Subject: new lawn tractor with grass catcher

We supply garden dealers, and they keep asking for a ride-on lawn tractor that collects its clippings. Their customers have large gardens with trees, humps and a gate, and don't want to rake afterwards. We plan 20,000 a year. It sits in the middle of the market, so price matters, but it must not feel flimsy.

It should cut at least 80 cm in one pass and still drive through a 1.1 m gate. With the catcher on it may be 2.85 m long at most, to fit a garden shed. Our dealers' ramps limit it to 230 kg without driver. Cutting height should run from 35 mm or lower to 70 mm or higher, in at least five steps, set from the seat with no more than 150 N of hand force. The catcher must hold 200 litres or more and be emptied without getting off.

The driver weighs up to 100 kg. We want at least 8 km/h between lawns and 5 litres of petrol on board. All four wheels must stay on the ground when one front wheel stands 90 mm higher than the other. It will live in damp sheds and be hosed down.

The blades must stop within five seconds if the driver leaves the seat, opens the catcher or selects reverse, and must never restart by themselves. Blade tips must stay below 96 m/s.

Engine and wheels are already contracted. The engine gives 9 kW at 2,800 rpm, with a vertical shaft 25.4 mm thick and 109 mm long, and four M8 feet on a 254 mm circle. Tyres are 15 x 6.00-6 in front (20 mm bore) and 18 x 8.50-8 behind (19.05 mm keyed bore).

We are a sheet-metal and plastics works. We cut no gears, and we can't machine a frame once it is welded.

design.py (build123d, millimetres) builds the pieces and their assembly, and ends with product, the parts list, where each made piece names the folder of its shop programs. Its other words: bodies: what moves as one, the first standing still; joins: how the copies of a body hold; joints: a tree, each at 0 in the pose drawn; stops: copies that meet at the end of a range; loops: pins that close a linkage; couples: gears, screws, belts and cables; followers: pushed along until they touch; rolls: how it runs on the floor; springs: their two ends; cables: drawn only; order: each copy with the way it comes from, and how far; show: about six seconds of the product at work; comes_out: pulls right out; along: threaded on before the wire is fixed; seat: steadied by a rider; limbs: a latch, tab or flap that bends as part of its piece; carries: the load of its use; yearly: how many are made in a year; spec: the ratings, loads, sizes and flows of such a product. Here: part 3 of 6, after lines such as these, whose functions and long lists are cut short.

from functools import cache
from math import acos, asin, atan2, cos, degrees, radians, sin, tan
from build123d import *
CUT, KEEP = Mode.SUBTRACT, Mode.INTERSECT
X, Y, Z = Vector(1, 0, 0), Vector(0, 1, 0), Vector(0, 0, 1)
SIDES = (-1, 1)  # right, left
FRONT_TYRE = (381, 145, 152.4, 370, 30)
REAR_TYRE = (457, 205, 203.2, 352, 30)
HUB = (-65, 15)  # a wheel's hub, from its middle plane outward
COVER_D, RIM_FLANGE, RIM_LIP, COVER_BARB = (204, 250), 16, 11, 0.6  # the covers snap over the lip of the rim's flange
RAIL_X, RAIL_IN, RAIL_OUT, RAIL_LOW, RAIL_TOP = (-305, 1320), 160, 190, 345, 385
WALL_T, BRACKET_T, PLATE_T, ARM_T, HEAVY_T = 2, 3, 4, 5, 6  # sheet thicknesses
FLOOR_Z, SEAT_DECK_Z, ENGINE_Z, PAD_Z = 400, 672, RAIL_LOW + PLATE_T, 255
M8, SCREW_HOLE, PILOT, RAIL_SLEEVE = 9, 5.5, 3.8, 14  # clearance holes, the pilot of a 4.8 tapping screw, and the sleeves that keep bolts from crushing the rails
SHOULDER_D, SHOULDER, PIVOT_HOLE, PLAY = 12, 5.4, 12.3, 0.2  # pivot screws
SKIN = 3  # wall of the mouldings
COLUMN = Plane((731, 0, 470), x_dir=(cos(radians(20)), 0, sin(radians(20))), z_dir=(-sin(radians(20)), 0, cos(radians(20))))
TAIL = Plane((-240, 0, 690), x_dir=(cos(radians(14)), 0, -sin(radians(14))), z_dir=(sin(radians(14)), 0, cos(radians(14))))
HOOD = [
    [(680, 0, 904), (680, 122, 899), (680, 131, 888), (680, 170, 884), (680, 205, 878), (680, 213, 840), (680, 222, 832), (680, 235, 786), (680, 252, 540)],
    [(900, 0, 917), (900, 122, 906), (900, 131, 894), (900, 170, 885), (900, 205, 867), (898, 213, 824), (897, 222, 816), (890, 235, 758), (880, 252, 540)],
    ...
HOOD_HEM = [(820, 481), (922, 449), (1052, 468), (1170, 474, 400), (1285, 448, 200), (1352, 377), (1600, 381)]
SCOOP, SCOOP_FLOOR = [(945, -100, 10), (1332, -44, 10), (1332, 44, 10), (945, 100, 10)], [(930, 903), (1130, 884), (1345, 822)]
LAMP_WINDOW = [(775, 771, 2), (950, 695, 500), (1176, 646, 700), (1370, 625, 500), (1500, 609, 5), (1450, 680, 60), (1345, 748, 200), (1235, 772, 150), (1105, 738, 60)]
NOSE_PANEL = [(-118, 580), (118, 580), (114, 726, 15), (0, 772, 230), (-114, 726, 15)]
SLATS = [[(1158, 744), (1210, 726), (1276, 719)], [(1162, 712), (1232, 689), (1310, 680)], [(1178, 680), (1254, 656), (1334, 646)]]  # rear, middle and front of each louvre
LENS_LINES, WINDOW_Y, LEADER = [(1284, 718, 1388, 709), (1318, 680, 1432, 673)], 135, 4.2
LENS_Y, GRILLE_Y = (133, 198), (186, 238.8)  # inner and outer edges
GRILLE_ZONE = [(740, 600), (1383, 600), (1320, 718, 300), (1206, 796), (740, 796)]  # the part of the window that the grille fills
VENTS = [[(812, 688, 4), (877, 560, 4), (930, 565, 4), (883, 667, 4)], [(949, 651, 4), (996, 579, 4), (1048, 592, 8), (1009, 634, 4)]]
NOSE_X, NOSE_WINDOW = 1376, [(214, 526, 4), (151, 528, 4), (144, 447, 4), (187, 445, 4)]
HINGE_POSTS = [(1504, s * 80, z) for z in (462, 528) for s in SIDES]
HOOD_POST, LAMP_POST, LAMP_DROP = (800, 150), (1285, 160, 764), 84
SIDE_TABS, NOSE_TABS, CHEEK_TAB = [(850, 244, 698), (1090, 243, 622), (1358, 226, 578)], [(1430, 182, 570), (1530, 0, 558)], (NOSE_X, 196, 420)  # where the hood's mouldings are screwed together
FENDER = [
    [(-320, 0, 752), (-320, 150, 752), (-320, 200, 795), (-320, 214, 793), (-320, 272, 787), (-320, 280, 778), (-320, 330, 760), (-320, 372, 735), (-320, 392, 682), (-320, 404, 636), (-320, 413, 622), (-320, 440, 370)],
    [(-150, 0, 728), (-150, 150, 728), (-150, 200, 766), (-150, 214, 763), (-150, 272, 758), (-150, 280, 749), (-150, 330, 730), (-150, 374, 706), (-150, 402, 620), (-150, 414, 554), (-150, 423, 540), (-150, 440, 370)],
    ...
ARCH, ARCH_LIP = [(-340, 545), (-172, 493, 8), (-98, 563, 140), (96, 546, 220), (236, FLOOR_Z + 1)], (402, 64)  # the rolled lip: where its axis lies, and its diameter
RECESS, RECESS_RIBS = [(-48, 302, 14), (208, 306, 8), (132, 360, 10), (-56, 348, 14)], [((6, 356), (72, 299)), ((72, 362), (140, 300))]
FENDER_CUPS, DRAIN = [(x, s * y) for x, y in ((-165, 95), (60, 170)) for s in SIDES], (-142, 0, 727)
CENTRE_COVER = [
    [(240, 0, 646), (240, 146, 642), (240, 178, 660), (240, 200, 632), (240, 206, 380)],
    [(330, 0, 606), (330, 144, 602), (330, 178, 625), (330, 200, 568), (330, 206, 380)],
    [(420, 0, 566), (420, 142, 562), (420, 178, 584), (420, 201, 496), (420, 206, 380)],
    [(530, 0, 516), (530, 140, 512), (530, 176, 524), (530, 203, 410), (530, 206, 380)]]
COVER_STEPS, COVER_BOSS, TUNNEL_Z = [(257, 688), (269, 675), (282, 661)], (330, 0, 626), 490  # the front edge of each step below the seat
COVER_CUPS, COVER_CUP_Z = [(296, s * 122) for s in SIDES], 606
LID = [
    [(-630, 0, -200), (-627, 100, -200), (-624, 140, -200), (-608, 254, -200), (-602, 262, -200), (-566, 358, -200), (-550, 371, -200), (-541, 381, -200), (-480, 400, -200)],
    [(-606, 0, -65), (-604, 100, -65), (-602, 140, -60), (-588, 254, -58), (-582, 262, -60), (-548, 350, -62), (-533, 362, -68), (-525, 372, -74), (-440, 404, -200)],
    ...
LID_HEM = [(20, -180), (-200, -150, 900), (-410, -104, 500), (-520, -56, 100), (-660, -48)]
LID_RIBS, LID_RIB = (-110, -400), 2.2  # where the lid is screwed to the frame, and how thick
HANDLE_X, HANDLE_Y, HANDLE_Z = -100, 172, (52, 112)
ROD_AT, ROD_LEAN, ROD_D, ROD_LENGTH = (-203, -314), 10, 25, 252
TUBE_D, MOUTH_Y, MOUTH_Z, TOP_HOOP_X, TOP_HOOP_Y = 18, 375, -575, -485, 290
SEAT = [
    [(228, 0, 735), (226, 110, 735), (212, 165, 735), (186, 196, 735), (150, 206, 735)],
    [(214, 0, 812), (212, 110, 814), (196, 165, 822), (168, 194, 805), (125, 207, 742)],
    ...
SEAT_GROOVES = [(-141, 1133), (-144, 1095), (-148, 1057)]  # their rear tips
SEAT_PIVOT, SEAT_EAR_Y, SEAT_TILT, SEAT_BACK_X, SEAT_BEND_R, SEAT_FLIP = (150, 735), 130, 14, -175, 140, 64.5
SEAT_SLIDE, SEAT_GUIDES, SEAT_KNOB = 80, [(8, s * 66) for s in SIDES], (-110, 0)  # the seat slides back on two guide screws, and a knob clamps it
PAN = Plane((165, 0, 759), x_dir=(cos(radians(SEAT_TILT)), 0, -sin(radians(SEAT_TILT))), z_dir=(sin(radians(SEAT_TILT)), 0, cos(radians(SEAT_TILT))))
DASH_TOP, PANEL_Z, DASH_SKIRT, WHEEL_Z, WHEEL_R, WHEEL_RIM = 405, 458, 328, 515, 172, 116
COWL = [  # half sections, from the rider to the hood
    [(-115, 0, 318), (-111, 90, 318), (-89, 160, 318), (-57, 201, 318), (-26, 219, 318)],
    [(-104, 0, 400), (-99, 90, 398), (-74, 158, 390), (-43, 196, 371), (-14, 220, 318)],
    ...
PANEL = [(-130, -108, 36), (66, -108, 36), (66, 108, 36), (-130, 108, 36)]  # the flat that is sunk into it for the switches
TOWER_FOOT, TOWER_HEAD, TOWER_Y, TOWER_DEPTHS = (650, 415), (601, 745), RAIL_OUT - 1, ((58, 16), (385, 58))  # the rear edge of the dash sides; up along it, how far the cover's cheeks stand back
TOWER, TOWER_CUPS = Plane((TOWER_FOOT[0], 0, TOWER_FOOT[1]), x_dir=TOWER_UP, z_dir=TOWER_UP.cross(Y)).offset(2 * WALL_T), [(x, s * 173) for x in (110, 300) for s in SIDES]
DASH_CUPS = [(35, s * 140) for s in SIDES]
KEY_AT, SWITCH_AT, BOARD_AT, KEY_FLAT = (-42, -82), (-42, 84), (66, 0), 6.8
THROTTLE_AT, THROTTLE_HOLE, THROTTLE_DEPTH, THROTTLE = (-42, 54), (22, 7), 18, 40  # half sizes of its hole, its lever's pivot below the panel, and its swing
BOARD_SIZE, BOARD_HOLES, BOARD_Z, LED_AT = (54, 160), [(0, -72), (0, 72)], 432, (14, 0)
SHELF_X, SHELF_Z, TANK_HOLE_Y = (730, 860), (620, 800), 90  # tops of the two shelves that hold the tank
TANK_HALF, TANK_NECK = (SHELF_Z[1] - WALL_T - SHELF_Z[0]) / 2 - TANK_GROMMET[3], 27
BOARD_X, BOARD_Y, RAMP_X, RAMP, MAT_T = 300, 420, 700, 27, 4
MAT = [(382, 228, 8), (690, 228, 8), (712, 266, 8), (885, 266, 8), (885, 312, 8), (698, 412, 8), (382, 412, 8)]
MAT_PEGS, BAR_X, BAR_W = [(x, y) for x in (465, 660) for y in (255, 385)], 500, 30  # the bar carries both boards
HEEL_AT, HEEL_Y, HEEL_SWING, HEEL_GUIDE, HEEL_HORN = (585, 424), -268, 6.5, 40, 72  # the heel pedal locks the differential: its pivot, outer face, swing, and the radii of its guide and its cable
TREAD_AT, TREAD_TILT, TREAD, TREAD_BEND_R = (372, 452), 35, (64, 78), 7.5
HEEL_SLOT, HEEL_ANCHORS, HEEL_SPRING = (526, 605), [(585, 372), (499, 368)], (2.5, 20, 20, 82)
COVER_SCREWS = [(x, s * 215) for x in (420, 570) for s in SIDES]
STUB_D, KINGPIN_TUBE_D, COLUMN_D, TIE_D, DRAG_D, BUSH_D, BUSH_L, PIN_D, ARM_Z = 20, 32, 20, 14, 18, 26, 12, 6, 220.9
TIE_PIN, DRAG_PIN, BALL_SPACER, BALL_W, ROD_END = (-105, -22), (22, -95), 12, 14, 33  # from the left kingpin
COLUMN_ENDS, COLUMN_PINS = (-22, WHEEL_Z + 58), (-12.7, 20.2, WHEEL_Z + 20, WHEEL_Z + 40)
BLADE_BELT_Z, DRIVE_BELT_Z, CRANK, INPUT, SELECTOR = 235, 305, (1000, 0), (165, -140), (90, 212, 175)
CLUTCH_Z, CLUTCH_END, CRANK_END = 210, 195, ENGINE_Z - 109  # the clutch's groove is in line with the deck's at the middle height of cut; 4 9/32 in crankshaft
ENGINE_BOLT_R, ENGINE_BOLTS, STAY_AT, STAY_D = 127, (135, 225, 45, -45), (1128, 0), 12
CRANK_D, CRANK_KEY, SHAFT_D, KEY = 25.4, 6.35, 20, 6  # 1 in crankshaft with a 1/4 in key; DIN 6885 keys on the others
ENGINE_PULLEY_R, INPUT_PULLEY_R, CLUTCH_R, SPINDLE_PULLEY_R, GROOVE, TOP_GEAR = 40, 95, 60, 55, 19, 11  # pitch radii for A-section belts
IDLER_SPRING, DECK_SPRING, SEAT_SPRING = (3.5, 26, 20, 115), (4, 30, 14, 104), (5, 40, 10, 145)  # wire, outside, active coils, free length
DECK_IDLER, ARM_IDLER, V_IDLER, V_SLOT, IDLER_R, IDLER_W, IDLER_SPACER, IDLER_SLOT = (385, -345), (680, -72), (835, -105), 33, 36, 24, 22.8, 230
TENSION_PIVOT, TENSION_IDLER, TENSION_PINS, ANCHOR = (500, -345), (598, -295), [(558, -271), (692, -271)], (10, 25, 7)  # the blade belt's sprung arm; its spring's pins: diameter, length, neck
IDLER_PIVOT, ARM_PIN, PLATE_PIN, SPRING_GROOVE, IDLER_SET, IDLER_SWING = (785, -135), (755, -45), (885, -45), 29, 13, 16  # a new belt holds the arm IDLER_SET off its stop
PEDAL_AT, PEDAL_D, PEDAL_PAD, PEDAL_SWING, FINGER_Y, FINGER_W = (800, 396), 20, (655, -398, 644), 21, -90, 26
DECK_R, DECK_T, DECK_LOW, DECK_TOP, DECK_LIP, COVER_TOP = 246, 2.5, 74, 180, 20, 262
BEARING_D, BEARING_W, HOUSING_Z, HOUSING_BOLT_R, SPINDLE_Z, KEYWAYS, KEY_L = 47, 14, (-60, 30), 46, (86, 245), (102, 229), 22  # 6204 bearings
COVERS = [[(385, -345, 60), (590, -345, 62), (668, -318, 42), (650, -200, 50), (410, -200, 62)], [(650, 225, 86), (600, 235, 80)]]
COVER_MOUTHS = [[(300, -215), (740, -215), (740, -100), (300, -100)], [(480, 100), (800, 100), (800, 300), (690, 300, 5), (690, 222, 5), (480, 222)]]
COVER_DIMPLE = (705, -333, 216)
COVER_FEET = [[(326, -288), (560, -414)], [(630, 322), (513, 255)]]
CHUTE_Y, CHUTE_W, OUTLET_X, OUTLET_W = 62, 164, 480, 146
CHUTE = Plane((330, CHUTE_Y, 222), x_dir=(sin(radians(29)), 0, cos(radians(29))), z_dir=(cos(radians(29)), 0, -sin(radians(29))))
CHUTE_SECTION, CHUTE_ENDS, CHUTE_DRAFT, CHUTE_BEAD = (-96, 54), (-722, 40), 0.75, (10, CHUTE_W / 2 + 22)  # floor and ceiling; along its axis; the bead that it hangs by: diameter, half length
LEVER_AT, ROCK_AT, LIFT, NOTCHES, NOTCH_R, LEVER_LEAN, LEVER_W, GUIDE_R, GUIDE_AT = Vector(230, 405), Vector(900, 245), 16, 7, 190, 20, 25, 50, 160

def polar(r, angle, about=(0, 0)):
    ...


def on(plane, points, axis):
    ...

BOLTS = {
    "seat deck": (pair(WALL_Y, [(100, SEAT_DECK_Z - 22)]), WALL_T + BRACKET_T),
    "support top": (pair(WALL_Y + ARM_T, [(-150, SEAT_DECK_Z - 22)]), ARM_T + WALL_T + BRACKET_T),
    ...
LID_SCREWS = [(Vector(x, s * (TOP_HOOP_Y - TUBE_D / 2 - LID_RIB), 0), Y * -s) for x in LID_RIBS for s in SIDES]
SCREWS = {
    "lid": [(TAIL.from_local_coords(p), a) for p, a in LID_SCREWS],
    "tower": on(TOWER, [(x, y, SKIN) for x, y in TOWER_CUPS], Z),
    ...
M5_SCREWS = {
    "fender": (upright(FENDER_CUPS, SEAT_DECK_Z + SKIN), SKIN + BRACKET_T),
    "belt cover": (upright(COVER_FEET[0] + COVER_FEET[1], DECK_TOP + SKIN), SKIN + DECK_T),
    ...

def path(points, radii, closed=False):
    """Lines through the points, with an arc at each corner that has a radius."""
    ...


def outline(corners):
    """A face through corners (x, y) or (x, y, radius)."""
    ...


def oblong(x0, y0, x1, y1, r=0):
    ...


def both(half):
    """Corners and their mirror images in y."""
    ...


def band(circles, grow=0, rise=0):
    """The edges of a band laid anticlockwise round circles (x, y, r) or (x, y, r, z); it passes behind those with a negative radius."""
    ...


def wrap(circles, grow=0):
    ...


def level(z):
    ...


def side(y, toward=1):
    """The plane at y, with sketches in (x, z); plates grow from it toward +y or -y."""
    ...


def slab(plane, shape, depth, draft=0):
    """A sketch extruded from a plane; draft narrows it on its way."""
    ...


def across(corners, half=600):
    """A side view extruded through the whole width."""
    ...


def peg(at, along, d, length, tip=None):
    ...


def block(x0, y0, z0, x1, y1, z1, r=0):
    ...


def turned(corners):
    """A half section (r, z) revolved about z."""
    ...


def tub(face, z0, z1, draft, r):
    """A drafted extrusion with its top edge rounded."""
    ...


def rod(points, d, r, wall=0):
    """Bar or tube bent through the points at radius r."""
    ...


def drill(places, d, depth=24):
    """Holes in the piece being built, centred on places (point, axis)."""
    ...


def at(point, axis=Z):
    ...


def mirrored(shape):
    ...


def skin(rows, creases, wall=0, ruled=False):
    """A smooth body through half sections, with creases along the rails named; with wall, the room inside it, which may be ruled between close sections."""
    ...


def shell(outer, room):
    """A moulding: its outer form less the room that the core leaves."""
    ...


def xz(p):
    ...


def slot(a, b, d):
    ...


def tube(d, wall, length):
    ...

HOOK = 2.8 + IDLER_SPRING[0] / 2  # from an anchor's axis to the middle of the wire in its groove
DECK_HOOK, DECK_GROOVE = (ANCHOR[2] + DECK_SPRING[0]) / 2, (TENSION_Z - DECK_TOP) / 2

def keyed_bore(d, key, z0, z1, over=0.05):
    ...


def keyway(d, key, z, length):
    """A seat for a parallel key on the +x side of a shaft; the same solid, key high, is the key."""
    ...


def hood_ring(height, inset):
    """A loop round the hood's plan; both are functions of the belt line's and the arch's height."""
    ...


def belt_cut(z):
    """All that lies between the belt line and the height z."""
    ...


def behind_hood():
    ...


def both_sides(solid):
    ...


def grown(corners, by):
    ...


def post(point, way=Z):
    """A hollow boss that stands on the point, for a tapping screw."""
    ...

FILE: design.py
def tab(point, way, up=Z):
    """The lug that a post stands on; it reaches along way to the wall."""
    plane = Plane(Vector(point) - way * 8, x_dir=up.cross(way), z_dir=way)
    return slab(plane, oblong(-10, 0.1 - SKIN, 10, -0.1), 50, -0.6)

@cache
def hood(wall=0):
    return skin(HOOD, (1, 2, 4, 5, 6), wall)

@cache
def form_upper_hood():
    def belt_band(w):
        rings = [(lambda b, a: 535 - w, lambda b, a: w - (b - 535) / 40), (lambda b, a: b + 4 - w / 3, lambda b, a: w), (lambda b, a: b + 52 + 1.3 * max(586 - b, 0) - w / 3, lambda b, a: w + 50)]
        top = hood_ring(lambda b, a: 0, lambda b, a: 0).scale(0.45)
        return Solid.make_loft([*(hood_ring(*r) for r in rings), top.moved(Location(Vector(880, 0, 850 - w) - top.bounding_box().center()))], ruled=True)

    def scoop(w):
        floor = [Vector(x, z - w) for x, z in SCOOP_FLOOR]
        above = Face(Wire([Edge.make_three_point_arc(*floor), *path([floor[2], (floor[2].X, 940), (floor[0].X, 940), floor[0]], [0] * 4).edges()]))
        return slab(level(930), grown(SCOOP, w + 0.1), -130, 2) & across(above)

    panel = lambda w: slab(Plane.YZ.offset(1400), grown(NOSE_PANEL, 0.1 - w), 140) & hood(w - 5)
    with BuildPart() as outer:
        add([hood(), panel(0), belt_band(0)])
        add([scoop(0), *both_sides(slab(side(WINDOW_Y), LAMP_WINDOW, 130, -1))], mode=CUT)
    with BuildPart() as room:
        add([hood(SKIN), panel(LEADER), belt_band(LEADER)])  # the thicker panel and band lead the melt round the windows
        add(scoop(SKIN), mode=CUT)
        add([belt_cut(500), behind_hood()])
        x, y = HOOD_POST
        add(both_sides(slab(level(SHELF_Z[1]), oblong(x - 14, y - 1, x + 14, y + 1), 112, -0.6)), mode=CUT)  # ribs that rest on the upper shelf
        add([*both_sides(post(LAMP_POST)), *(post(q + Z * SKIN) for q, _ in SCREWS["hood side"] + SCREWS["nose"])], mode=CUT)
    return outer.part, room.part


def make_upper_hood():
    return shell(*form_upper_hood())

@cache
def lower_hood(w=0):
    """The skirt below the belt line, which the two sides and the nose share; with w, the room inside it."""
    rings = [(lambda b, a: 810 + w, lambda b, a: w - (810 - b) / 40), (lambda b, a: b - 4, lambda b, a: w), (lambda b, a: a + w / 4, lambda b, a: w + (b - a) / 14),
             (lambda b, a: a - (a - 385) / 2.5 + w / 4, lambda b, a: w + (b - a) / 14 + (a - 385) / 6), (lambda b, a: 340 - w, lambda b, a: w + (b - a) / 14 + (a - 365) / 5)]
    body = Solid.make_loft([hood_ring(*r) for r in rings], ruled=True)
    return body if w else body.cut(across([(700, 520), *HOOD_HEM, (1600, 300), (700, 300)]), behind_hood(), belt_cut(830))


@cache
def form_hood_side():
    with BuildPart() as outer:
        add(lower_hood() & block(600, 150, 300, NOSE_X, 300, 900))
        add([slab(side(230), vent, 40, -1) for vent in VENTS], mode=CUT)
    return outer.part, lower_hood(SKIN).cut(*(tab(q, Y) for q in SIDE_TABS), tab(CHEEK_TAB, Y, X))


SIDE_HOLES = [(q - a * (SKIN / 2), a) for q, a in SCREWS["hood side"] + SCREWS["cheek"] if q.Y > 0]


def make_left_hood_side():
    with BuildPart() as p:
        add(shell(*form_hood_side()))
        drill(SIDE_HOLES, SCREW_HOLE, 6)
    return p.part


def make_right_hood_side():
    return mirrored(make_left_hood_side())


@cache
def form_hood_nose():
    """A hollow lip stands out below its windows, and fades toward the sides."""
    def lip(w):
        rings = [(452, 18), (416 - w / 2, -4), (340 - w, -1)]
        return Solid.make_loft([hood_ring(lambda b, a: z, lambda b, a: w + inset + abs(435 - a) / 2) for z, inset in rings], ruled=True)

    with BuildPart() as outer:
        add([lower_hood(), lip(0) & block(1300, -300, HOOD_HEM[-1][1], 1600, 300, 500)])
        add(block(NOSE_X, -300, 300, 1600, 300, 900), mode=KEEP)
        add(both_sides(slab(Plane.YZ.offset(NOSE_X + 2), NOSE_WINDOW, 140, -1)), mode=CUT)
    with BuildPart() as room:
        add([lower_hood(SKIN), lip(SKIN)])
        add([*(post(q, X) for q in HINGE_POSTS), *both_sides(post(CHEEK_TAB, X)), *(tab(q + Z * SKIN, X) for q, _ in SCREWS["nose"])], mode=CUT)
    return outer.part, room.part


def make_hood_nose():
    with BuildPart() as p:
        add(shell(*form_hood_nose()))
        drill(SCREWS["nose"], SCREW_HOLE, 8)
    return p.part


def pane(inner, outer):
    """What fills the lamp window between two planes, and laps 9 behind its edge."""
    return slab(side(125), grown(LAMP_WINDOW, 9), outer - 125, 1) & hood(SKIN + PLAY), hood(2 * SKIN).fuse(block(700, 100, 540, 1600, inner, 900))


def crescent(line, up, down):
    """A swept, tapering face along three points: up and down are its widths to each side of them."""
    upper, lower = ([Vector(q) + Y * way * width for q, width in zip(line, widths)] for way, widths in ((1, up), (-1, down)))
    return Face(Wire([Edge.make_three_point_arc(*lower), Edge.make_line(lower[2], upper[2]), Edge.make_three_point_arc(*upper[::-1]), Edge.make_line(upper[0], lower[0])]))


def form_grille():
    """Three louvres, each a blade over an opening."""
    outer, room = pane(*GRILLE_Y)
    blades = [slab(side(180), crescent(line, (8, 13, 8), (-4, -9, -4)), 70, 0.6) & hood(-2) for line in SLATS]
    mouths = [slab(side(175), crescent(line, (3, 8, 3), (3, 10, 2)), 75, 0.6) for line in SLATS]
    return outer.fuse(*blades) & slab(side(176), GRILLE_ZONE, 80, 0.6), room.fuse(*mouths)


def form_lens():
    """Two ribs carry the louvres' lines across it, and the lamp's screw holds its tab."""
    outer, room = pane(*LENS_Y)
    ribs = [slab(side(WINDOW_Y + 1), [(x0, z0 + 2.5), (x0, z0 - 2.5), (x1, z1 - 2.5), (x1, z1 + 2.5)], LENS_Y[1] - WINDOW_Y - 2, 0.6) & hood(0.5) for x0, z0, x1, z1 in LENS_LINES]
    return outer.fuse(*ribs) - slab(side(176), GRILLE_ZONE, 80, -0.6), room - tab(LAMP_POST, Y)


def make_left_lens():
    with BuildPart() as p:
        add(shell(*form_lens()))
        drill([(LAMP_POST, Z)], SCREW_HOLE, 8)
    return p.part


def make_right_lens():
    return mirrored(make_left_lens())


def make_left_grille():
    return shell(*form_grille())


def make_right_grille():
    return mirrored(make_left_grille())


def cup(x, y, z, depth, wall=0):
    """A well for a screw, whose floor lies on z."""
    return peg((x, y, z + SKIN - wall), Z, 14 + 2 * wall, depth, 14 + 2 * wall + depth / 14)


@cache
def form_fender():
    body = lambda w: skin(FENDER, (1, 2, 3, 4, 5, 7, 9, 10), w)
    (y, d), (_, start, *bows, end) = ARCH_LIP, ARCH
    axis = [Vector(start[0] - 8, y - 14, start[1] - 16), *(Vector(x, y, z - 4) for x, z, _ in bows), Vector(end[0] + 26, y + 4, end[1] - 34)]
    lip = lambda w: both_sides(rod(axis, d - 2 * w, [r for *_, r in bows]))
    with BuildPart() as outer:
        add([body(0), *lip(0)])
        add(TAIL * block(-200, -500, -400, 0, 500, 200), mode=CUT)
        ribs = [slab(level(720), slot(a, b, 1), -150, -0.5) & body(SKIN) for a, b in RECESS_RIBS]
        add(both_sides(slab(level(800), RECESS, -280, 1).cut(body(14), *ribs)), mode=CUT)
        add([cup(x, y, SEAT_DECK_Z, 110) for x, y in FENDER_CUPS], mode=CUT)
        for opening in (oblong(-130, -146, 280, 146, 20), oblong(246, -209, 420, 209, 4), oblong(76, 202, 240, 256, 8), oblong(45, 311, 258, 329, 4)):  # seat, centre cover, lift lever, and the gate that props the gear lever
            add(slab(level(360), opening, 450, -0.7), mode=CUT)
    with BuildPart() as room:
        add([body(SKIN), *lip(SKIN)])
        add(both_sides(slab(level(800), grown(RECESS, 2), -280, 1) - body(14 + SKIN)), mode=CUT)
        add(across([*ARCH, (450, FLOOR_Z + 1), (450, 300), (-400, 300), (-400, ARCH[0][1])]))
        add([cup(x, y, SEAT_DECK_Z, 110, SKIN) for x, y in FENDER_CUPS], mode=CUT)
        add([peg((x, y, SEAT_DECK_Z - 1), Z, SCREW_HOLE, 6) for x, y in FENDER_CUPS])
    return outer.part, room.part


def make_fender():
    with BuildPart() as p:
        add(shell(*form_fender()))
        drill([(DRAIN, Z)], 8)
    return p.part


def tower_section(x, depth, w=0):
    """Across the tower cover, at x along it."""
    y = TOWER_Y - w
    return Plane.YZ.offset(x) * path([(-y - 0.1, -3 - w), (depth / 40 - y, depth - w), (0, depth + 28 - w), (y - depth / 40, depth - w), (y + 0.1, -3 - w)], [0, depth * 0.8 - w, 600 - w, depth * 0.8 - w, 0], True)


@cache
def form_tower_cover():
    """It closes the dash tower toward the rider; built on the flanges of the dash sides."""
    body = lambda w: Solid.make_loft([tower_section(x + s * w / 3, depth, w) for s, (x, depth) in zip(SIDES, TOWER_DEPTHS)], ruled=True)
    with BuildPart() as outer:
        add(body(0))
        add([TOWER.location.inverse() * COLUMN.location * block(-200, -250, DASH_SKIRT - 1, 200, 250, 500), *(cup(x, y, 0, 80) for x, y in TOWER_CUPS)], mode=CUT)
    with BuildPart() as room:
        add(body(SKIN))
        add([cup(x, y, 0, 80, SKIN) for x, y in TOWER_CUPS], mode=CUT)
        add([block(0, -250, -10, 400, 250, 0), *(peg((x, y, -1), Z, SCREW_HOLE, 6) for x, y in TOWER_CUPS)])
    return outer.part, room.part


def make_tower_cover():
    return shell(*form_tower_cover())


@cache
def form_centre_cover():
    """Steps below the seat, a slope over the battery, and a low tunnel that runs on to the tower."""
    feet = [slab(level(FLOOR_Z - 20), oblong(x - 14, y - 22, x + 14, y + 11, 4), 20 + SKIN, 1) for x, y in COVER_SCREWS if y > 0]

    def body(w):
        slope = skin(CENTRE_COVER, (1, 2, 3), w) - across([(420 - w, 700), (524 - w, 370), (600, 370), (600, 700)])
        tunnel = slab(level(381 - w), oblong(450, w - 204, 680, 204 - w), TUNNEL_Z - 381, 6)
        stairs = [corner for (x, z), (_, below) in zip(COVER_STEPS, COVER_STEPS[1:] + [(0, 620)]) for corner in ((x - w - 3, z - w), (x - w, below - w))]
        steps = across([(237 + w, 620 - w), (241 + w, COVER_STEPS[0][1] - w), *stairs]) & slab(level(610), oblong(200, w - 143, 300, 143 - w), 100, 3)
        return [slope, tunnel, steps, peg(Vector(COVER_BOSS) - Z * 40, Z, 56 - 2 * w, 40 - w, 44 - 2 * w)]

    with BuildPart() as outer:
        add([*body(0), *(f for foot in feet for f in both_sides(foot))])
        add([across([(646, 370), (628, 500), (700, 500), (700, 370)]), *(cup(x, y, COVER_CUP_Z, 40) for x, y in COVER_CUPS)], mode=CUT)
    with BuildPart() as room:
        add(body(SKIN))
        add([cup(x, y, COVER_CUP_Z, 40, SKIN) for x, y in COVER_CUPS], mode=CUT)
        add(across([(210, 668), (244, 668), (252, 662), (254, 620), (345, FLOOR_Z), (700, FLOOR_Z), (700, 370), (210, 370)]))
        add(slab(level(460), both([(650, -191.5), (611, -191.5), (587, -30)])[::-1], 40, 1))  # room for the tower cover
        add([peg((x, y, z - 1), Z, SCREW_HOLE, 6) for points, z in ((COVER_SCREWS, FLOOR_Z), (COVER_CUPS, COVER_CUP_Z)) for x, y in points])
    return outer.part, room.part


def make_centre_cover():
    return shell(*form_centre_cover())


@cache
def form_dashboard():
    """An arched cowl that runs into the hood."""
    cowl = lambda w: skin(COWL, (2,), w, w > 0) - slab(level(PANEL_Z - w), grown(PANEL, 0.1 + w * 0.7), 30, -20)
    with BuildPart() as outer:
        add(cowl(0) - block(-200, -300, 300, 200, 300, DASH_SKIRT))
        add(turned([(13, PANEL_Z - 5), (46, PANEL_Z - 5), (40, WHEEL_Z - 5), (37, WHEEL_Z - 2), (13, WHEEL_Z - 2)]))  # boot round the column
        add([cup(x, y, DASH_TOP, 60) for x, y in DASH_CUPS], mode=CUT)
    with BuildPart() as room:
        add(cowl(SKIN))
        add(turned([(0, PANEL_Z - 6), (43, PANEL_Z - 6), (37.3, WHEEL_Z - 7), (35.3, WHEEL_Z - 5), (14, WHEEL_Z - 5), (14, WHEEL_Z), (0, WHEEL_Z)]))
        add([peg((x, y, PANEL_Z - 6), Z, d, 8) for (x, y), d in ((SWITCH_AT, 16.2), ((BOARD_AT[0] - LED_AT[0], 0), 5))])
        add(Pos(*KEY_AT, PANEL_Z - 6) * (peg((0, 0, 0), Z, 16.2, 8) - block(KEY_FLAT + 0.1, -9, 0, 9, 9, 8)))  # a flat keeps the key switch from turning
        add(Pos(*THROTTLE_AT) * block(-THROTTLE_HOLE[0], -THROTTLE_HOLE[1], PANEL_Z - 6, *THROTTLE_HOLE, PANEL_Z + 2))
        add([cup(x, y, DASH_TOP, 60, SKIN) for x, y in DASH_CUPS], mode=CUT)
        add([peg((x, y, DASH_TOP - 1), Z, SCREW_HOLE, 6) for x, y in DASH_CUPS])
        add([peg((BOARD_AT[0] + x, y, BOARD_Z), Z, 6, 45, 7) - peg((BOARD_AT[0] + x, y, BOARD_Z), Z, 2.4, 21, 2) for x, y in BOARD_HOLES], mode=CUT)
    return outer.part, room.part


def make_dashboard():
    return shell(*form_dashboard())


@cache
def form_steering_wheel():
    """Built on the hub's underside; the rim is an arch, and each spoke has two ribs."""
    r, top = WHEEL_R, WHEEL_RIM
    with BuildPart() as outer:
        add(turned([(0, 0), (0, 62), (52, 62, 6), (r - 31, top - 22, 4), (r - 27, top, 11), (r - 2, top, 12), (r + 3, 0)]))
        for start, end in ((-72, 72), (108, 163), (197, 252)):  # openings between the three spokes
            arc = lambda radius, angles: [(radius * cos(radians(a)), radius * sin(radians(a))) for a in angles]
            inner, rim = arc(66, (end - 8, (start + end) / 2, start + 8)), arc(r - 35, (start - 6, (start + end) / 2, end + 6))
            window = Wire([Edge.make_three_point_arc(*inner), Edge.make_line(inner[2], rim[0]), Edge.make_three_point_arc(*rim), Edge.make_line(rim[2], inner[0])])
            add(slab(level(-1), Face(window), top + 2, -1), mode=CUT)
    with BuildPart() as room:
        add(turned([(15, -1), (15.6, 58.5), (51, 58.5), (r - 28, top - 25.5), (r - 25, top - 9), (r - 22, top - 5), (r - 17, top - 3.5), (r - 12, top - 3.5), (r - 7.5, top - 5.5), (r - 5, top - 11), (r - 4, top - 26), (r + 5, top - 26), (r + 5, -1)]).rotate(Axis.Z, 135))
        add([peg(polar(r - 14, a) + Z * (top - 31), polar(1, a), 18, 22) for a in range(5, 360, 10)])  # finger grips
        add(turned([(0, -1), (0, 58.5), (COLUMN_D / 2 + 0.05, 58.5), (COLUMN_D / 2 + 0.6, -1)]))
        add(turned([(42, 11), (44.4, 11), (46, 60), (41, 60)]), mode=CUT)  # skirt round the hub
        rib = lambda y: slab(Plane.YZ, [(y - 0.8, 0), (y + 0.8, 0), (y + 2, top), (y - 2, top)], r) & across([(38, 14), (50, 14), (r - 33, top - 36), (r - 31, top - 20), (50, 63), (38, 63)])
        add([rib(y).rotate(Axis.Z, a) for a in (90, 180, 270) for y in (-20, 20)], mode=CUT)
    return outer.part, room.part


def make_steering_wheel():
    with BuildPart() as p:
        add(shell(*form_steering_wheel()))
        drill([((0, 0, z - WHEEL_Z), X) for z in COLUMN_PINS[2:]], PIN_D, 40)
        drill([((s * 43, 0, z - WHEEL_Z), X) for z in COLUMN_PINS[2:] for s in SIDES], PIN_D + 1, 10)  # the pins go in through the skirt
    return p.part


@cache
def form_lid():
    body = lambda w: skin(LID, (1, 2, 3, 4, 5, 6, 7), w, w > 0)
    with BuildPart() as outer:
        add(body(0))
        add(across([(-1, -240), (30, -240), (30, 100), (-23, 100), (-4, 56)]), mode=CUT)  # room to tip past the fenders
        add([peg((HANDLE_X, s * HANDLE_Y, HANDLE_Z[0]), Z, 22, 60, 27) for s in SIDES], mode=CUT)
        add(slab(level(0), oblong(ROD_AT[0] - 12, ROD_AT[1] - 16, ROD_AT[0] + 33, ROD_AT[1] + 16, 14), 100, -1), mode=CUT)
    with BuildPart() as room:
        add([body(SKIN), across([*LID_HEM, (-660, -240), (20, -240)])])
        add([peg((HANDLE_X, s * HANDLE_Y, HANDLE_Z[0] - SKIN), Z, 28, 60, 33) for s in SIDES], mode=CUT)
        add([peg((HANDLE_X, s * HANDLE_Y, HANDLE_Z[0] - 5), Z, M8, 7) for s in SIDES])
        y = TOP_HOOP_Y - TUBE_D / 2
        rib = lambda x: slab(Plane.YZ.offset(x - 30), [(y - LID_RIB + 0.1, -10), (y - 0.1, -10), (y + 0.9, 90), (y - LID_RIB - 0.9, 90)], 60) & across([(x - 12, -10, 4), (x + 12, -10, 4), (x + 26, 90), (x - 26, 90)])
        add([r for x in LID_RIBS for r in both_sides(rib(x))], mode=CUT)
    return outer.part, room.part


def make_lid():
    with BuildPart() as p:
        add(shell(*form_lid()))
        drill(LID_SCREWS, SCREW_HOLE, 8)
    return p.part


def seat_line(front):
    """The pan's upper face in side view, from x = front to high up the back."""
    z = lambda x: PAN.origin.Z + (ARM_T + PLATE_T) / cos(radians(SEAT_TILT)) + (PAN.origin.X - x) * tan(radians(SEAT_TILT))
    return [(front, z(front)), (SEAT_BACK_X, z(SEAT_BACK_X), SEAT_BEND_R), (SEAT_BACK_X, 1600)]

@cache
def form_seat():
    under = skin(SEAT, (), -5)
    with BuildPart() as outer:
        add(skin(SEAT, ()))
        add(slab(Plane.YZ.offset(-160), [(-128, 978, 16), (0, 916, 230), (128, 978, 16), (96, 1215, 5), (-96, 1215, 5)], 130, -2) - skin(SEAT, (), -7), mode=CUT)  # sunk panel
        seam = slab(level(920), oblong(-36, -128, 300, 128, 24), -170, 0.5) - slab(level(920), oblong(-29, -121, 307, 121, 17), -170, -0.5)
        add(seam - under, mode=CUT)  # seam round the cushion
        grooves = [slab(side(168), [(x - 4, z, 3), (x + 18, z - 37, 60), (x + 66, z - 52, 3), (x + 66, z - 40, 3), (x + 26, z - 25, 60), (x + 3, z + 6, 3)], 45, -2) - under for x, z in SEAT_GROOVES]
        add([q for groove in grooves for q in both_sides(groove)], mode=CUT)  # grooves in the bolsters
    with BuildPart() as room:
        add(across([*seat_line(600), (-800, 1600), (-800, 300), (600, 300)]))
        add([peg(q, a, 52, 19, 24) for q, a in on(PAN.offset(ARM_T + PLATE_T - 1), [*SEAT_GUIDES, SEAT_KNOB], Z)])  # pockets for the nuts
    return outer.part, room.part


def make_seat():
    return shell(*form_seat())

@cache
def form_wheel_cover(size, d):
    """A dish with five pockets and a button, on a skirt whose barb snaps over the rim's lip."""
    r, lip = d / 2, size[2] / 2 + RIM_FLANGE + 0.1
    pocket = [(0.4 * r, -0.08 * r, 0.06 * r), (0.78 * r, -0.2 * r, 5), (0.78 * r, 0.2 * r, 5), (0.4 * r, 0.08 * r, 0.06 * r)]
    pockets = lambda w: [(slab(level(-25), grown(pocket, w + 0.1), 35, -3) - turned([(0, -30), (0, -22 - w), (25, -22 - w), (0.8 * r, 0.5 - w), (r, 0.5 - w), (r, -30)])).rotate(Axis.Z, 72 * k) for k in range(5)]
    with BuildPart() as outer:
        add(turned([(0, -30), (0, -9), (10, -9), (11, -7), (19.5, -7), (21.6, -8.4), (24.6, -15), (26, -15.7), (0.8 * r, 5, 30), (r - 3.5, 5), (r - 1.6, 4.2), (r - 0.9, 2.4), (r, -30)]))
        add(pockets(0), mode=CUT)
    with BuildPart() as room:
        add(turned([(0, -31), (0, -11.5), (12, -11.5), (13, -9.5), (19.4, -9.5), (23.4, -18.9), (0.8 * r - 2, 2), (0.8 * r + 2, 2.5), (r - 3.5, 2.5), (r - 3.4, -3), (r + 1, -3), (r + 1, -31)]))
        add(pockets(2.5), mode=CUT)
        add(turned([(lip, 4), (lip, -0.6), (lip - COVER_BARB - 0.1, -1.4), (lip + 0.4, -5), (lip + 1.8, -5), (lip + 2, 4)]), mode=CUT)
    return outer.part, room.part


def make_front_cover():
    return shell(*form_wheel_cover(FRONT_TYRE, COVER_D[0]))


def make_rear_cover():
    return shell(*form_wheel_cover(REAR_TYRE, COVER_D[1]))


BEAD_AT = Vector(CHUTE_SECTION[1] - SKIN + (CHUTE_ENDS[1] - CHUTE_ENDS[0]) * tan(radians(CHUTE_DRAFT)) + CHUTE_BEAD[0] / 2 + 0.3, 0, CHUTE_ENDS[0])
CHUTE_PIVOT = CHUTE.from_local_coords(BEAD_AT)


def form_chute():
    """Built along its own axis, z toward the deck. It hangs by the cored bead on its rear edge, rests on the deck's outlet, and pulls out rearward."""
    (floor, ceiling), (rear, front), (d, half) = CHUTE_SECTION, CHUTE_ENDS, CHUTE_BEAD
    notch = CHUTE.location.inverse() * across([(296, DECK_TOP + 8), (296, 0), (500, 0), (500, DECK_TOP + 8)])  # clears the deck
    duct = lambda w: slab(level(front), oblong(floor + w, w - CHUTE_W / 2, ceiling - w, CHUTE_W / 2 - w, 13 - w), rear - front - w, -CHUTE_DRAFT) - notch
    bead, hollow = peg(BEAD_AT - Y * half, Y, d, 2 * half), slab(side(2.5 - half), wrap([(BEAD_AT.X, rear, d / 2 - 2.5), (BEAD_AT.X, rear - d, d / 2 - 2)]), 2 * half - 5)
    with BuildPart() as outer:
        add([duct(0), bead])
    return outer.part, (duct(SKIN).fuse(block(-200, -200, rear - 60, 200, 200, rear)) - bead).fuse(hollow)


def make_chute():
    return shell(*form_chute())


def make_chute_hook():
    """It stands on the back of the rear plate."""
    x, _, z = TAIL.to_local_coords(CHUTE_PIVOT)
    with BuildPart() as p:
        add(slab(Plane.XY, [(0, z - 24), (0, z + 10), (x + 2, z + 10), (x, z - 1), (x - 11, z - 1, 2), (x - 11, z - 12, 6)], PLATE_T))
        add(slab(Plane.XY, slot((x, z + 0.15), (x, z + 20), CHUTE_BEAD[0] + 0.4), PLATE_T), mode=CUT)
    return p.part


def barbed_peg(t):
    """It snaps through an 8 hole in a sheet t thick."""
    return turned([(0, -t - 7), (3.4, -t - 7), (4.5, -t - 0.9), (3.95, -t - 0.1), (4, 1), (0, 1)])


@cache
def form_mat(heel_pedal):
    """Ribbed rubber on the left footboard and its ramp, with barbed pegs below."""
    rise = tan(radians(RAMP))
    under = lambda up: across([(370, 380), (370, FLOOR_Z + up), (RAMP_X + 0.7 - up * tan(radians(RAMP / 2)), FLOOR_Z + up, 8), (910, FLOOR_Z + (910 - RAMP_X - 0.7) * rise + up / cos(radians(RAMP))), (910, 380)])
    with BuildPart() as outer:
        add(under(MAT_T))
        add([slab(level(390), oblong(x, 236, x + 12, 404, 3), 130, 1) & under(MAT_T + 3) for x in range(427 if heel_pedal else 394, 870, 33)])
        add(slab(level(380), MAT, 140, 0.5), mode=KEEP)
        add([slab(level(379), oblong(HEEL_SLOT[0] - 8, -HEEL_Y - 16, HEEL_SLOT[1] + 11, -HEEL_Y + 6, 4), 40, -1)] if heel_pedal else [], mode=CUT)
    with BuildPart() as room:
        add([under(0), block(360, 200, 370, 920, 440, 385)])
        add([barbed_peg(BRACKET_T).moved(Pos(x, y, FLOOR_Z)) for x, y in MAT_PEGS], mode=CUT)
    return outer.part, room.part


def make_left_mat():
    return shell(*form_mat(False))


def make_right_mat():
    return mirrored(shell(*form_mat(True)))


def form_heel_pad():
    """It is bonded within the rim of the pedal's tread."""
    x, y = (size / 2 - 9 for size in TREAD)
    return slab(level(-16), oblong(-x - 3, -y - 3, x + 3, y + 3, 10), 28, 10), block(-50, -50, -20, 50, 50, 0)


def make_heel_pad():
    return shell(*form_heel_pad())


def tank_body(w=0):
    """Built on its middle; it parts at x = 0, through the neck and the sump."""
    half = TANK_HALF
    side_half = tub(outline(oblong(w - 162, w + 0.1 - half, 162 - w, half - w - 0.1, 32 - w)), 0, 62 - w, 1, 24 - w).moved(Plane.YZ.location)
    top = half + TANK_NECK
    neck = [(0, half - 9), (44, half - 9), (26, half - 1.07 * w), (22.8 - w, half - 1.07 * w, 1.2 * w), (22.8 - w, top - 16), (22 - w, top - 14), (22 - w, top - 10), (22.7 - w, top - 8), (22 - w, top - 5), (22 - w, top + w), (0, top + w)]
    sump = [(0, 9 - half), (0, w - half - 22), (22.8 - w, w - half - 22, 6 - w), (22.8 - w, 1.07 * w - half, 1.2 * w), (26, 1.07 * w - half), (44, 9 - half)]
    return side_half.fuse(side_half.mirror(Plane.YZ), turned(neck).moved(Pos(0, -TANK_HOLE_Y)), turned(sump).moved(Pos(0, TANK_HOLE_Y))).clean()


def make_tank():
    with BuildPart() as p:
        add(shell(tank_body(), tank_body(SKIN)))
        drill([((0, TANK_HOLE_Y, p.part.bounding_box().min.Z), Z)], 12, 10)
    return p.part


def form_sleeve(face, bore, length):
    """A grip or pad, closed at its far end."""
    return tub(face, 0, length, 1, 6), slab(level(-1), bore, length - 4)


def form_grip():
    return form_sleeve(Face(Wire.make_circle(18)), Face(Wire.make_circle(ROD_D / 2 - 0.35)), 105)


def form_lever_grip():
    return form_sleeve(outline(oblong(-19, -10, 19, 10, 9)), outline(oblong(-LEVER_W / 2 + 0.4, -2.3, LEVER_W / 2 - 0.4, 2.3)), 85)


def form_pedal_pad():
    outer, room = form_sleeve(outline(oblong(-30, -15, 30, 15, 12)), Face(Wire.make_circle(PEDAL_D / 2 - 0.3)), 90)
    return outer.cut(*(peg((x, 15, -1), Z, 4, 92, 7) for x in (-15, -5, 5, 15))), Compound([room, *(peg((x, 0, -1), Z, 13, 85, 11) for x in (-19, 19))])


def make_grip():
    return shell(*form_grip())


def make_lever_grip():
    return shell(*form_lever_grip())


def make_pedal_pad():
    return shell(*form_pedal_pad())


def form_column_bush():
    """The washer under the column keeps it in the steering plate."""
    r, top = BUSH_D / 2, 3 + BRACKET_T
    return turned([(0, 0), (17, 0), (17, 3), (r + 0.045, 3), (r + 0.02, top - 0.8), (r - 0.5, top), (0, top)]), peg((0, 0, -1), Z, COLUMN_D + 0.35, top + 2, COLUMN_D + 0.2)


def make_column_bush():
    return shell(*form_column_bush())


def form_spring_cap():
    return turned([(0, 0), (22, 0), (22, 3), (15.6, 3), (15.35, 15), (12.4, 15), (12.1, 3), (0, 3)]), peg((0, 0, -1), Z, SCREW_HOLE, 5)


def make_spring_cap():
    return shell(*form_spring_cap())


@cache
def form_belt_cover(k):
    """Over the right (0) or left (1) spindle, open toward the belt, with two feet on the deck; the right one has a U-shaped recess."""
    dome = lambda w: tub(wrap(COVERS[k], -w), DECK_TOP - 10 - w, COVER_TOP - w, 3, 14 - w)
    recess = lambda w: [] if k else [turned([(0, -w), (14 + w, -w, 12 + w), (16 + w, 60), (0, 60)]).moved(Pos(COVER_DIMPLE))]
    with BuildPart() as outer:
        add(dome(0))
        add([peg((x, y, DECK_TOP - 10), Z, 30, 10 + SKIN, 29) for x, y in COVER_FEET[k]])
        add([slab(level(150), COVER_MOUTHS[k], 130, -1), *recess(0)], mode=CUT)
    with BuildPart() as room:
        add([dome(2.5) - recess(2.5), block(200, -500, 150, 900, 500, DECK_TOP), *(peg((x, y, DECK_TOP - 1), Z, SCREW_HOLE, 6) for x, y in COVER_FEET[k])])
        add([] if k else slab(level(170), oblong(670, -294, 730, -190), 78, 1))  # the belt and the spring leave here
    return outer.part, room.part


def make_right_belt_cover():
    return shell(*form_belt_cover(0))


def make_left_belt_cover():
    return shell(*form_belt_cover(1))


# ---------------------------------------------------------------- bought parts, drawn simply
def hexagon(af, z, height):
    return slab(level(z), [xz(polar(af / 2 / cos(radians(30)), 60 * k)) for k in range(6)], height)


HEADS = {5: (8, 3.5, 4.7, 6.2), 8: (13, 5.3, 6.8, 9.2), 10: (16, 6.4, 8.4, 11.4), 12: (18, 7.5, 10.8, 14.4)}  # across flats; heights of head, nut and locknut


def bolt(d, length):
    return hexagon(HEADS[d][0], 0, HEADS[d][1]) + peg((0, 0, 0), -Z, d, length)


def nut(d, lock=True):
    af, _, high, whole = HEADS[d]
    body = hexagon(af, 0, high)
    return shell(body + peg((0, 0, high), Z, 0.94 * af, whole - high, 0.8 * af) if lock else body, peg((0, 0, 0), Z, d, whole))


def washer(bore, d, t):
    return tube(d, (d - bore) / 2, t)


def screw(d, length, tip=0.2, head=0.83):
    """A pan-head screw with a cross recess; the tip's width and the head's height are in diameters."""
    body = turned([(0, -length), (tip * d / 2, -length), (d / 2, (1 - tip) * d - length), (d / 2, 0), (0.95 * d, 0), (0.95 * d, (head - 0.3) * d), (0.65 * d, head * d), (0, head * d)])
    return shell(body, [block(-0.45 * d, -0.1 * d, 0.4 * d, 0.45 * d, 0.1 * d, d).rotate(Axis.Z, a) for a in (0, 90)])


def spring_anchor():
    return shell(bolt(8, 35), washer(2 * HOOK - IDLER_SPRING[0], 10, 4.2).moved(Pos(0, 0, -SPRING_GROOVE - 2.1)))


def anchor_pin():
    d, length, neck = ANCHOR
    return shell(peg((0, 0, 0), Z, d, length), washer(neck, d + 2, DECK_SPRING[0] + 0.2).moved(Pos(0, 0, DECK_GROOVE - DECK_SPRING[0] / 2 - 0.1)))


def cable_end():
    """An eye, a can with the overload spring, and the adjuster; the cable leaves along x."""
    return shell(slab(Plane.XY, wrap([(0, 0, 7), (22, 0, 5)]), WALL_T).fuse(peg((20, 0, 1), X, 16, 60), peg((79, 0, 1), X, 6, CABLE_END - 79), at((84, 0, 1), X) * hexagon(10, 0, 10)), peg((0, 0, 0), Z, 5.3, WALL_T))


def grommet(bore, groove, d, lip, t):
    """Its lip lies on a panel t thick at z = 0, and its barb catches below."""
    return turned([(bore / 2, -t - 3), (groove / 2 - 0.5, -t - 3), (groove / 2 + 0.8, -t), (groove / 2, -t), (groove / 2, 0), (d / 2, 0), (d / 2, lip), (bore / 2, lip)])


def sintered_bush():
    """As fitted, on the back of its flange."""
    r, bore = BUSH_D / 2 + 0.025, STUB_D / 2 + 0.04
    return turned([(bore, 0), (16, 0), (16, 3), (r, 3), (r, 2.4 + BUSH_L), (r - 0.6, 3 + BUSH_L), (bore, 3 + BUSH_L)])


def bearing_rings():
    return washer(SHAFT_D, 28.6, BEARING_W), washer(28.8, BEARING_D, BEARING_W)


def rod_end():
    """A male rod end, its shank along x, and its ball."""
    body = shell(peg((0, 0, -5.25), Z, 26, 10.5) + peg((0, 0, 0), X, 10, 48), Solid.make_sphere(9.56))
    return body, shell(Solid.make_sphere(9.525) & block(-10, -10, -BALL_W / 2, 10, 10, BALL_W / 2), peg((0, 0, -8), Z, 10, 16))


def tyre(size, cover):
    """A turf tyre about z: three rows of chevrons, and lugs that wrap the shoulders."""
    d, width, rim, _, count = size
    r, w, seat, bead = d / 2, width / 2, rim / 2, width / 2 - 18
    shoulder = lambda out, wide, round_: [xz(polar(round_, a, (out - round_, round_ - wide))) for a in (-90, -60, -30, 0)]
    casing = turned(both([(seat, -bead), (cover / 2 + 2, -bead), (0.7 * r, 2 - w), (0.775 * r, -w), *shoulder(r - 6, w - 3, 0.17 * r)]))
    crown, flank = Cylinder(r, width), slab(Plane.XZ.offset(-20), both([(0.78 * r, 8 - w), (0.82 * r, 0.5 - w), *shoulder(r - 0.5, w, 0.16 * r)[1:]]), 40)
    step, row, lay = 6.2832 * r / count, w / 3.6, Plane((0.8 * r, 0, 0), x_dir=Y, z_dir=X)
    a, b = 0.3 * step, 0.11 * step
    chevron = [(-a - b, -0.78 * row), (a - b, -0.78 * row), (a + b, 0), (a - b, 0.78 * row), (-a - b, 0.78 * row), (-a + b, 0)]
    blocks = [(slab(lay, [(u, v + k * 1.75 * row) for u, v in chevron], 0.3 * r) & crown).rotate(Axis.Z, k * 180 / count) for k in (-1, 0, 1)]
    blocks += [slab(lay, [(-a, s * 2.7 * row), (a, s * 2.7 * row), (a - b, s * (w + 2)), (-a + b, s * (w + 2))], 0.3 * r) & flank for s in SIDES]
    return casing.fuse(*(q.rotate(Axis.Z, k * 360 / count) for k in range(count) for q in blocks))


def rim(size, bore):
    """About z, the outer side up."""
    r, bead = size[2] / 2, size[1] / 2 - 18
    flange = [(r - 3, bead + 3), (r + RIM_FLANGE - 7, bead + 3), (r + RIM_FLANGE - 4, bead + RIM_LIP), (r + RIM_FLANGE, bead + RIM_LIP), (r + RIM_FLANGE, bead + RIM_LIP - 3), (r + RIM_FLANGE - 2, bead + RIM_LIP - 3), (r + RIM_FLANGE - 5, bead), (r, bead)]
    return shell(turned([(0, HUB[1]), (19, HUB[1]), (19, -6), (r - 3, -6), *both(flange), (r - 3, -10), (19, -10), (19, HUB[0]), (0, HUB[0])]), bore)


def belt(circles, section):
    """An endless belt round its pitch circles; section: corners (outward, up)."""
    rings = [band(circles, *corner) for corner in section]
    return Solid(Shell([Face.make_surface_from_curves(a, b) for this, following in zip(rings, rings[1:] + rings[:1]) for a, b in zip(this, following)])).fix()


def v_wheel(r, z):
    slope = tan(radians(GROOVE))
    return turned([(0, z - 10), (r + 6, z - 10), (r + 6, z - 6.5 - 6 * slope), (r - 10, z - 6.5 + 10 * slope), (r - 10, z + 6.5 - 10 * slope), (r + 6, z + 6.5 + 6 * slope), (r + 6, z + 10), (0, z + 10)])


def idler():
    """A flanged flat idler on its own bearing: the wheel, and the inner ring."""
    r = IDLER_R - 5
    return turned(both([(9.1, -7), (r - 4, -4), (r - 2, -10), (r + 9, -10), (r + 9, -8.5), (r, -7)])), washer(10.1, 18, IDLER_W).moved(Pos(0, 0, -IDLER_W / 2))


def v_idler():
    """The wheel, and its inner ring with a boss for the spacer."""
    top = RAIL_LOW - IDLER_SPACER - DRIVE_BELT_Z
    return shell(v_wheel(ENGINE_PULLEY_R, 0), [peg((0, 0, -11), Z, 18.2, 22), peg((0, 0, -11), Z, 26, 4.5)]), washer(10.1, 18, top + 7).moved(Pos(0, 0, -7))


CRANK_KEY_AT, CABLE_END = (290, 80), 105


def engine():
    """A vertical-shaft single, its cylinder forward, and its crankshaft; built over the crank."""
    x = lambda v: v - CRANK[0]
    with BuildPart() as p:
        add([turned([(0, ENGINE_Z), (104, ENGINE_Z), (112, 400), (100, 420), (100, 580), (0, 580)]), block(60, -52, 435, 235, 52, 525, 8), block(235, -62, 425, 268, 62, 535, 12)])
        add([slab(level(ENGINE_Z), slot(polar(90, a), polar(ENGINE_BOLT_R, a), 26), 30) for a in ENGINE_BOLTS])
        add([block(105, -72, z, 228, 72, z + 4, 10) for z in range(437, 524, 14)])  # fins
        add([slab(level(z), wrap([(0, 0, 114), (72, -62, 44)]), 4) for z in range(404, 440, 10)] + [peg((126, -62, 412), -Y, 56, 60)])  # the sump's ribs, and the oil filter
        shroud = [(0, 0, 132), (135, -80, 80), (135, 80, 80)]
        add([slab(level(565), wrap(shroud, -3), 110), slab(level(675), wrap(shroud, -3), 25, 45), turned([(0, 699), (100, 699), (94, 722), (84, 729), (0, 732)])])  # fan shroud and screen
        add([peg((-65, -128, 410), Z, 68, 160), block(-70, -128, 430, 0, -60, 470), block(70, 50, 450, 150, 150, 570, 12), block(x(1140), -72, 462, x(1220), -50, 498)])  # starter, carburettor, exhaust port
        add([peg((0, 0, 300), Z, CRANK_D + 10, 100), *(peg(polar(ENGINE_BOLT_R, a) + Z * ENGINE_Z, Z, 8, 24) for a in ENGINE_BOLTS), *(peg(q - Vector(CRANK), Y, 8, 24) for q, _ in BOLTS["muffler"][0])], mode=CUT)
    crank = peg((0, 0, CRANK_END), Z, CRANK_D, 342 - CRANK_END) + peg((0, 0, 335), Z, CRANK_D + 9.9, 64.9)
    return p.part, shell(crank, [peg((0, 0, CRANK_END), Z, 10, 28), keyway(CRANK_D, CRANK_KEY, *CRANK_KEY_AT)])

def engine_pulley():
    return shell(v_wheel(ENGINE_PULLEY_R, DRIVE_BELT_Z) + peg((0, 0, 292), Z, 42, 43), keyed_bore(CRANK_D, CRANK_KEY, 290, 336))


def clutch():
    """The rotor with its pulley, as engaged, and the coil with its stay."""
    rotor = v_wheel(CLUTCH_R, CLUTCH_Z).fuse(peg((0, 0, CLUTCH_END), Z, 42, 292 - CLUTCH_END), peg((0, 0, 244), Z, 136, 18), peg((0, 0, 286.2), Z, 56, 4))
    stay = Vector(STAY_AT) - Vector(CRANK)
    coil = peg((0, 0, 262.2), Z, 136, 23.8).fuse(slab(level(280), wrap([(0, 0, 40), (*xz(stay), 12)]), 6), peg(stay + Z * 280, Z, STAY_D, ENGINE_Z - 270))
    return shell(rotor, [*keyed_bore(CRANK_D, CRANK_KEY, CRANK_END - 2, 293), peg((0, 0, CLUTCH_END), Z, 11, 50)]), shell(coil, peg((0, 0, 260), Z, 42.2, 30))


def muffler():
    with BuildPart() as p:
        add([slab(level(290), wrap([(1325, s * 36, 46) for s in SIDES]), 160), rod([(1180, -74, 480), (1180, -125, 480), (1275, -125, 480), (1325, -40, 480), (1325, -40, 440)], 24, 22)])
        add([slab(side(-72, -1), wrap([(1152, 480, 11), (1180, 480, 18)]), 6), slab(side(-72, -1), wrap([(1180, 480, 18), (1208, 480, 11)]), 6), peg((1325, 70, 315), Y, 24, 35)])
        add([peg(q - X, -X, 14, 25) for q, _ in M5_SCREWS["shield"][0]])
        add([peg(q, -X, 5, 19) for q, _ in M5_SCREWS["shield"][0]], mode=CUT)
        drill(BOLTS["muffler"][0], M8, 14)
    return p.part


AXLE_SEAT, AXLE_KEY_AT = REAR_TYRE[3] + HUB[0], (REAR_TYRE[3] + sum(HUB) / 2, 60)
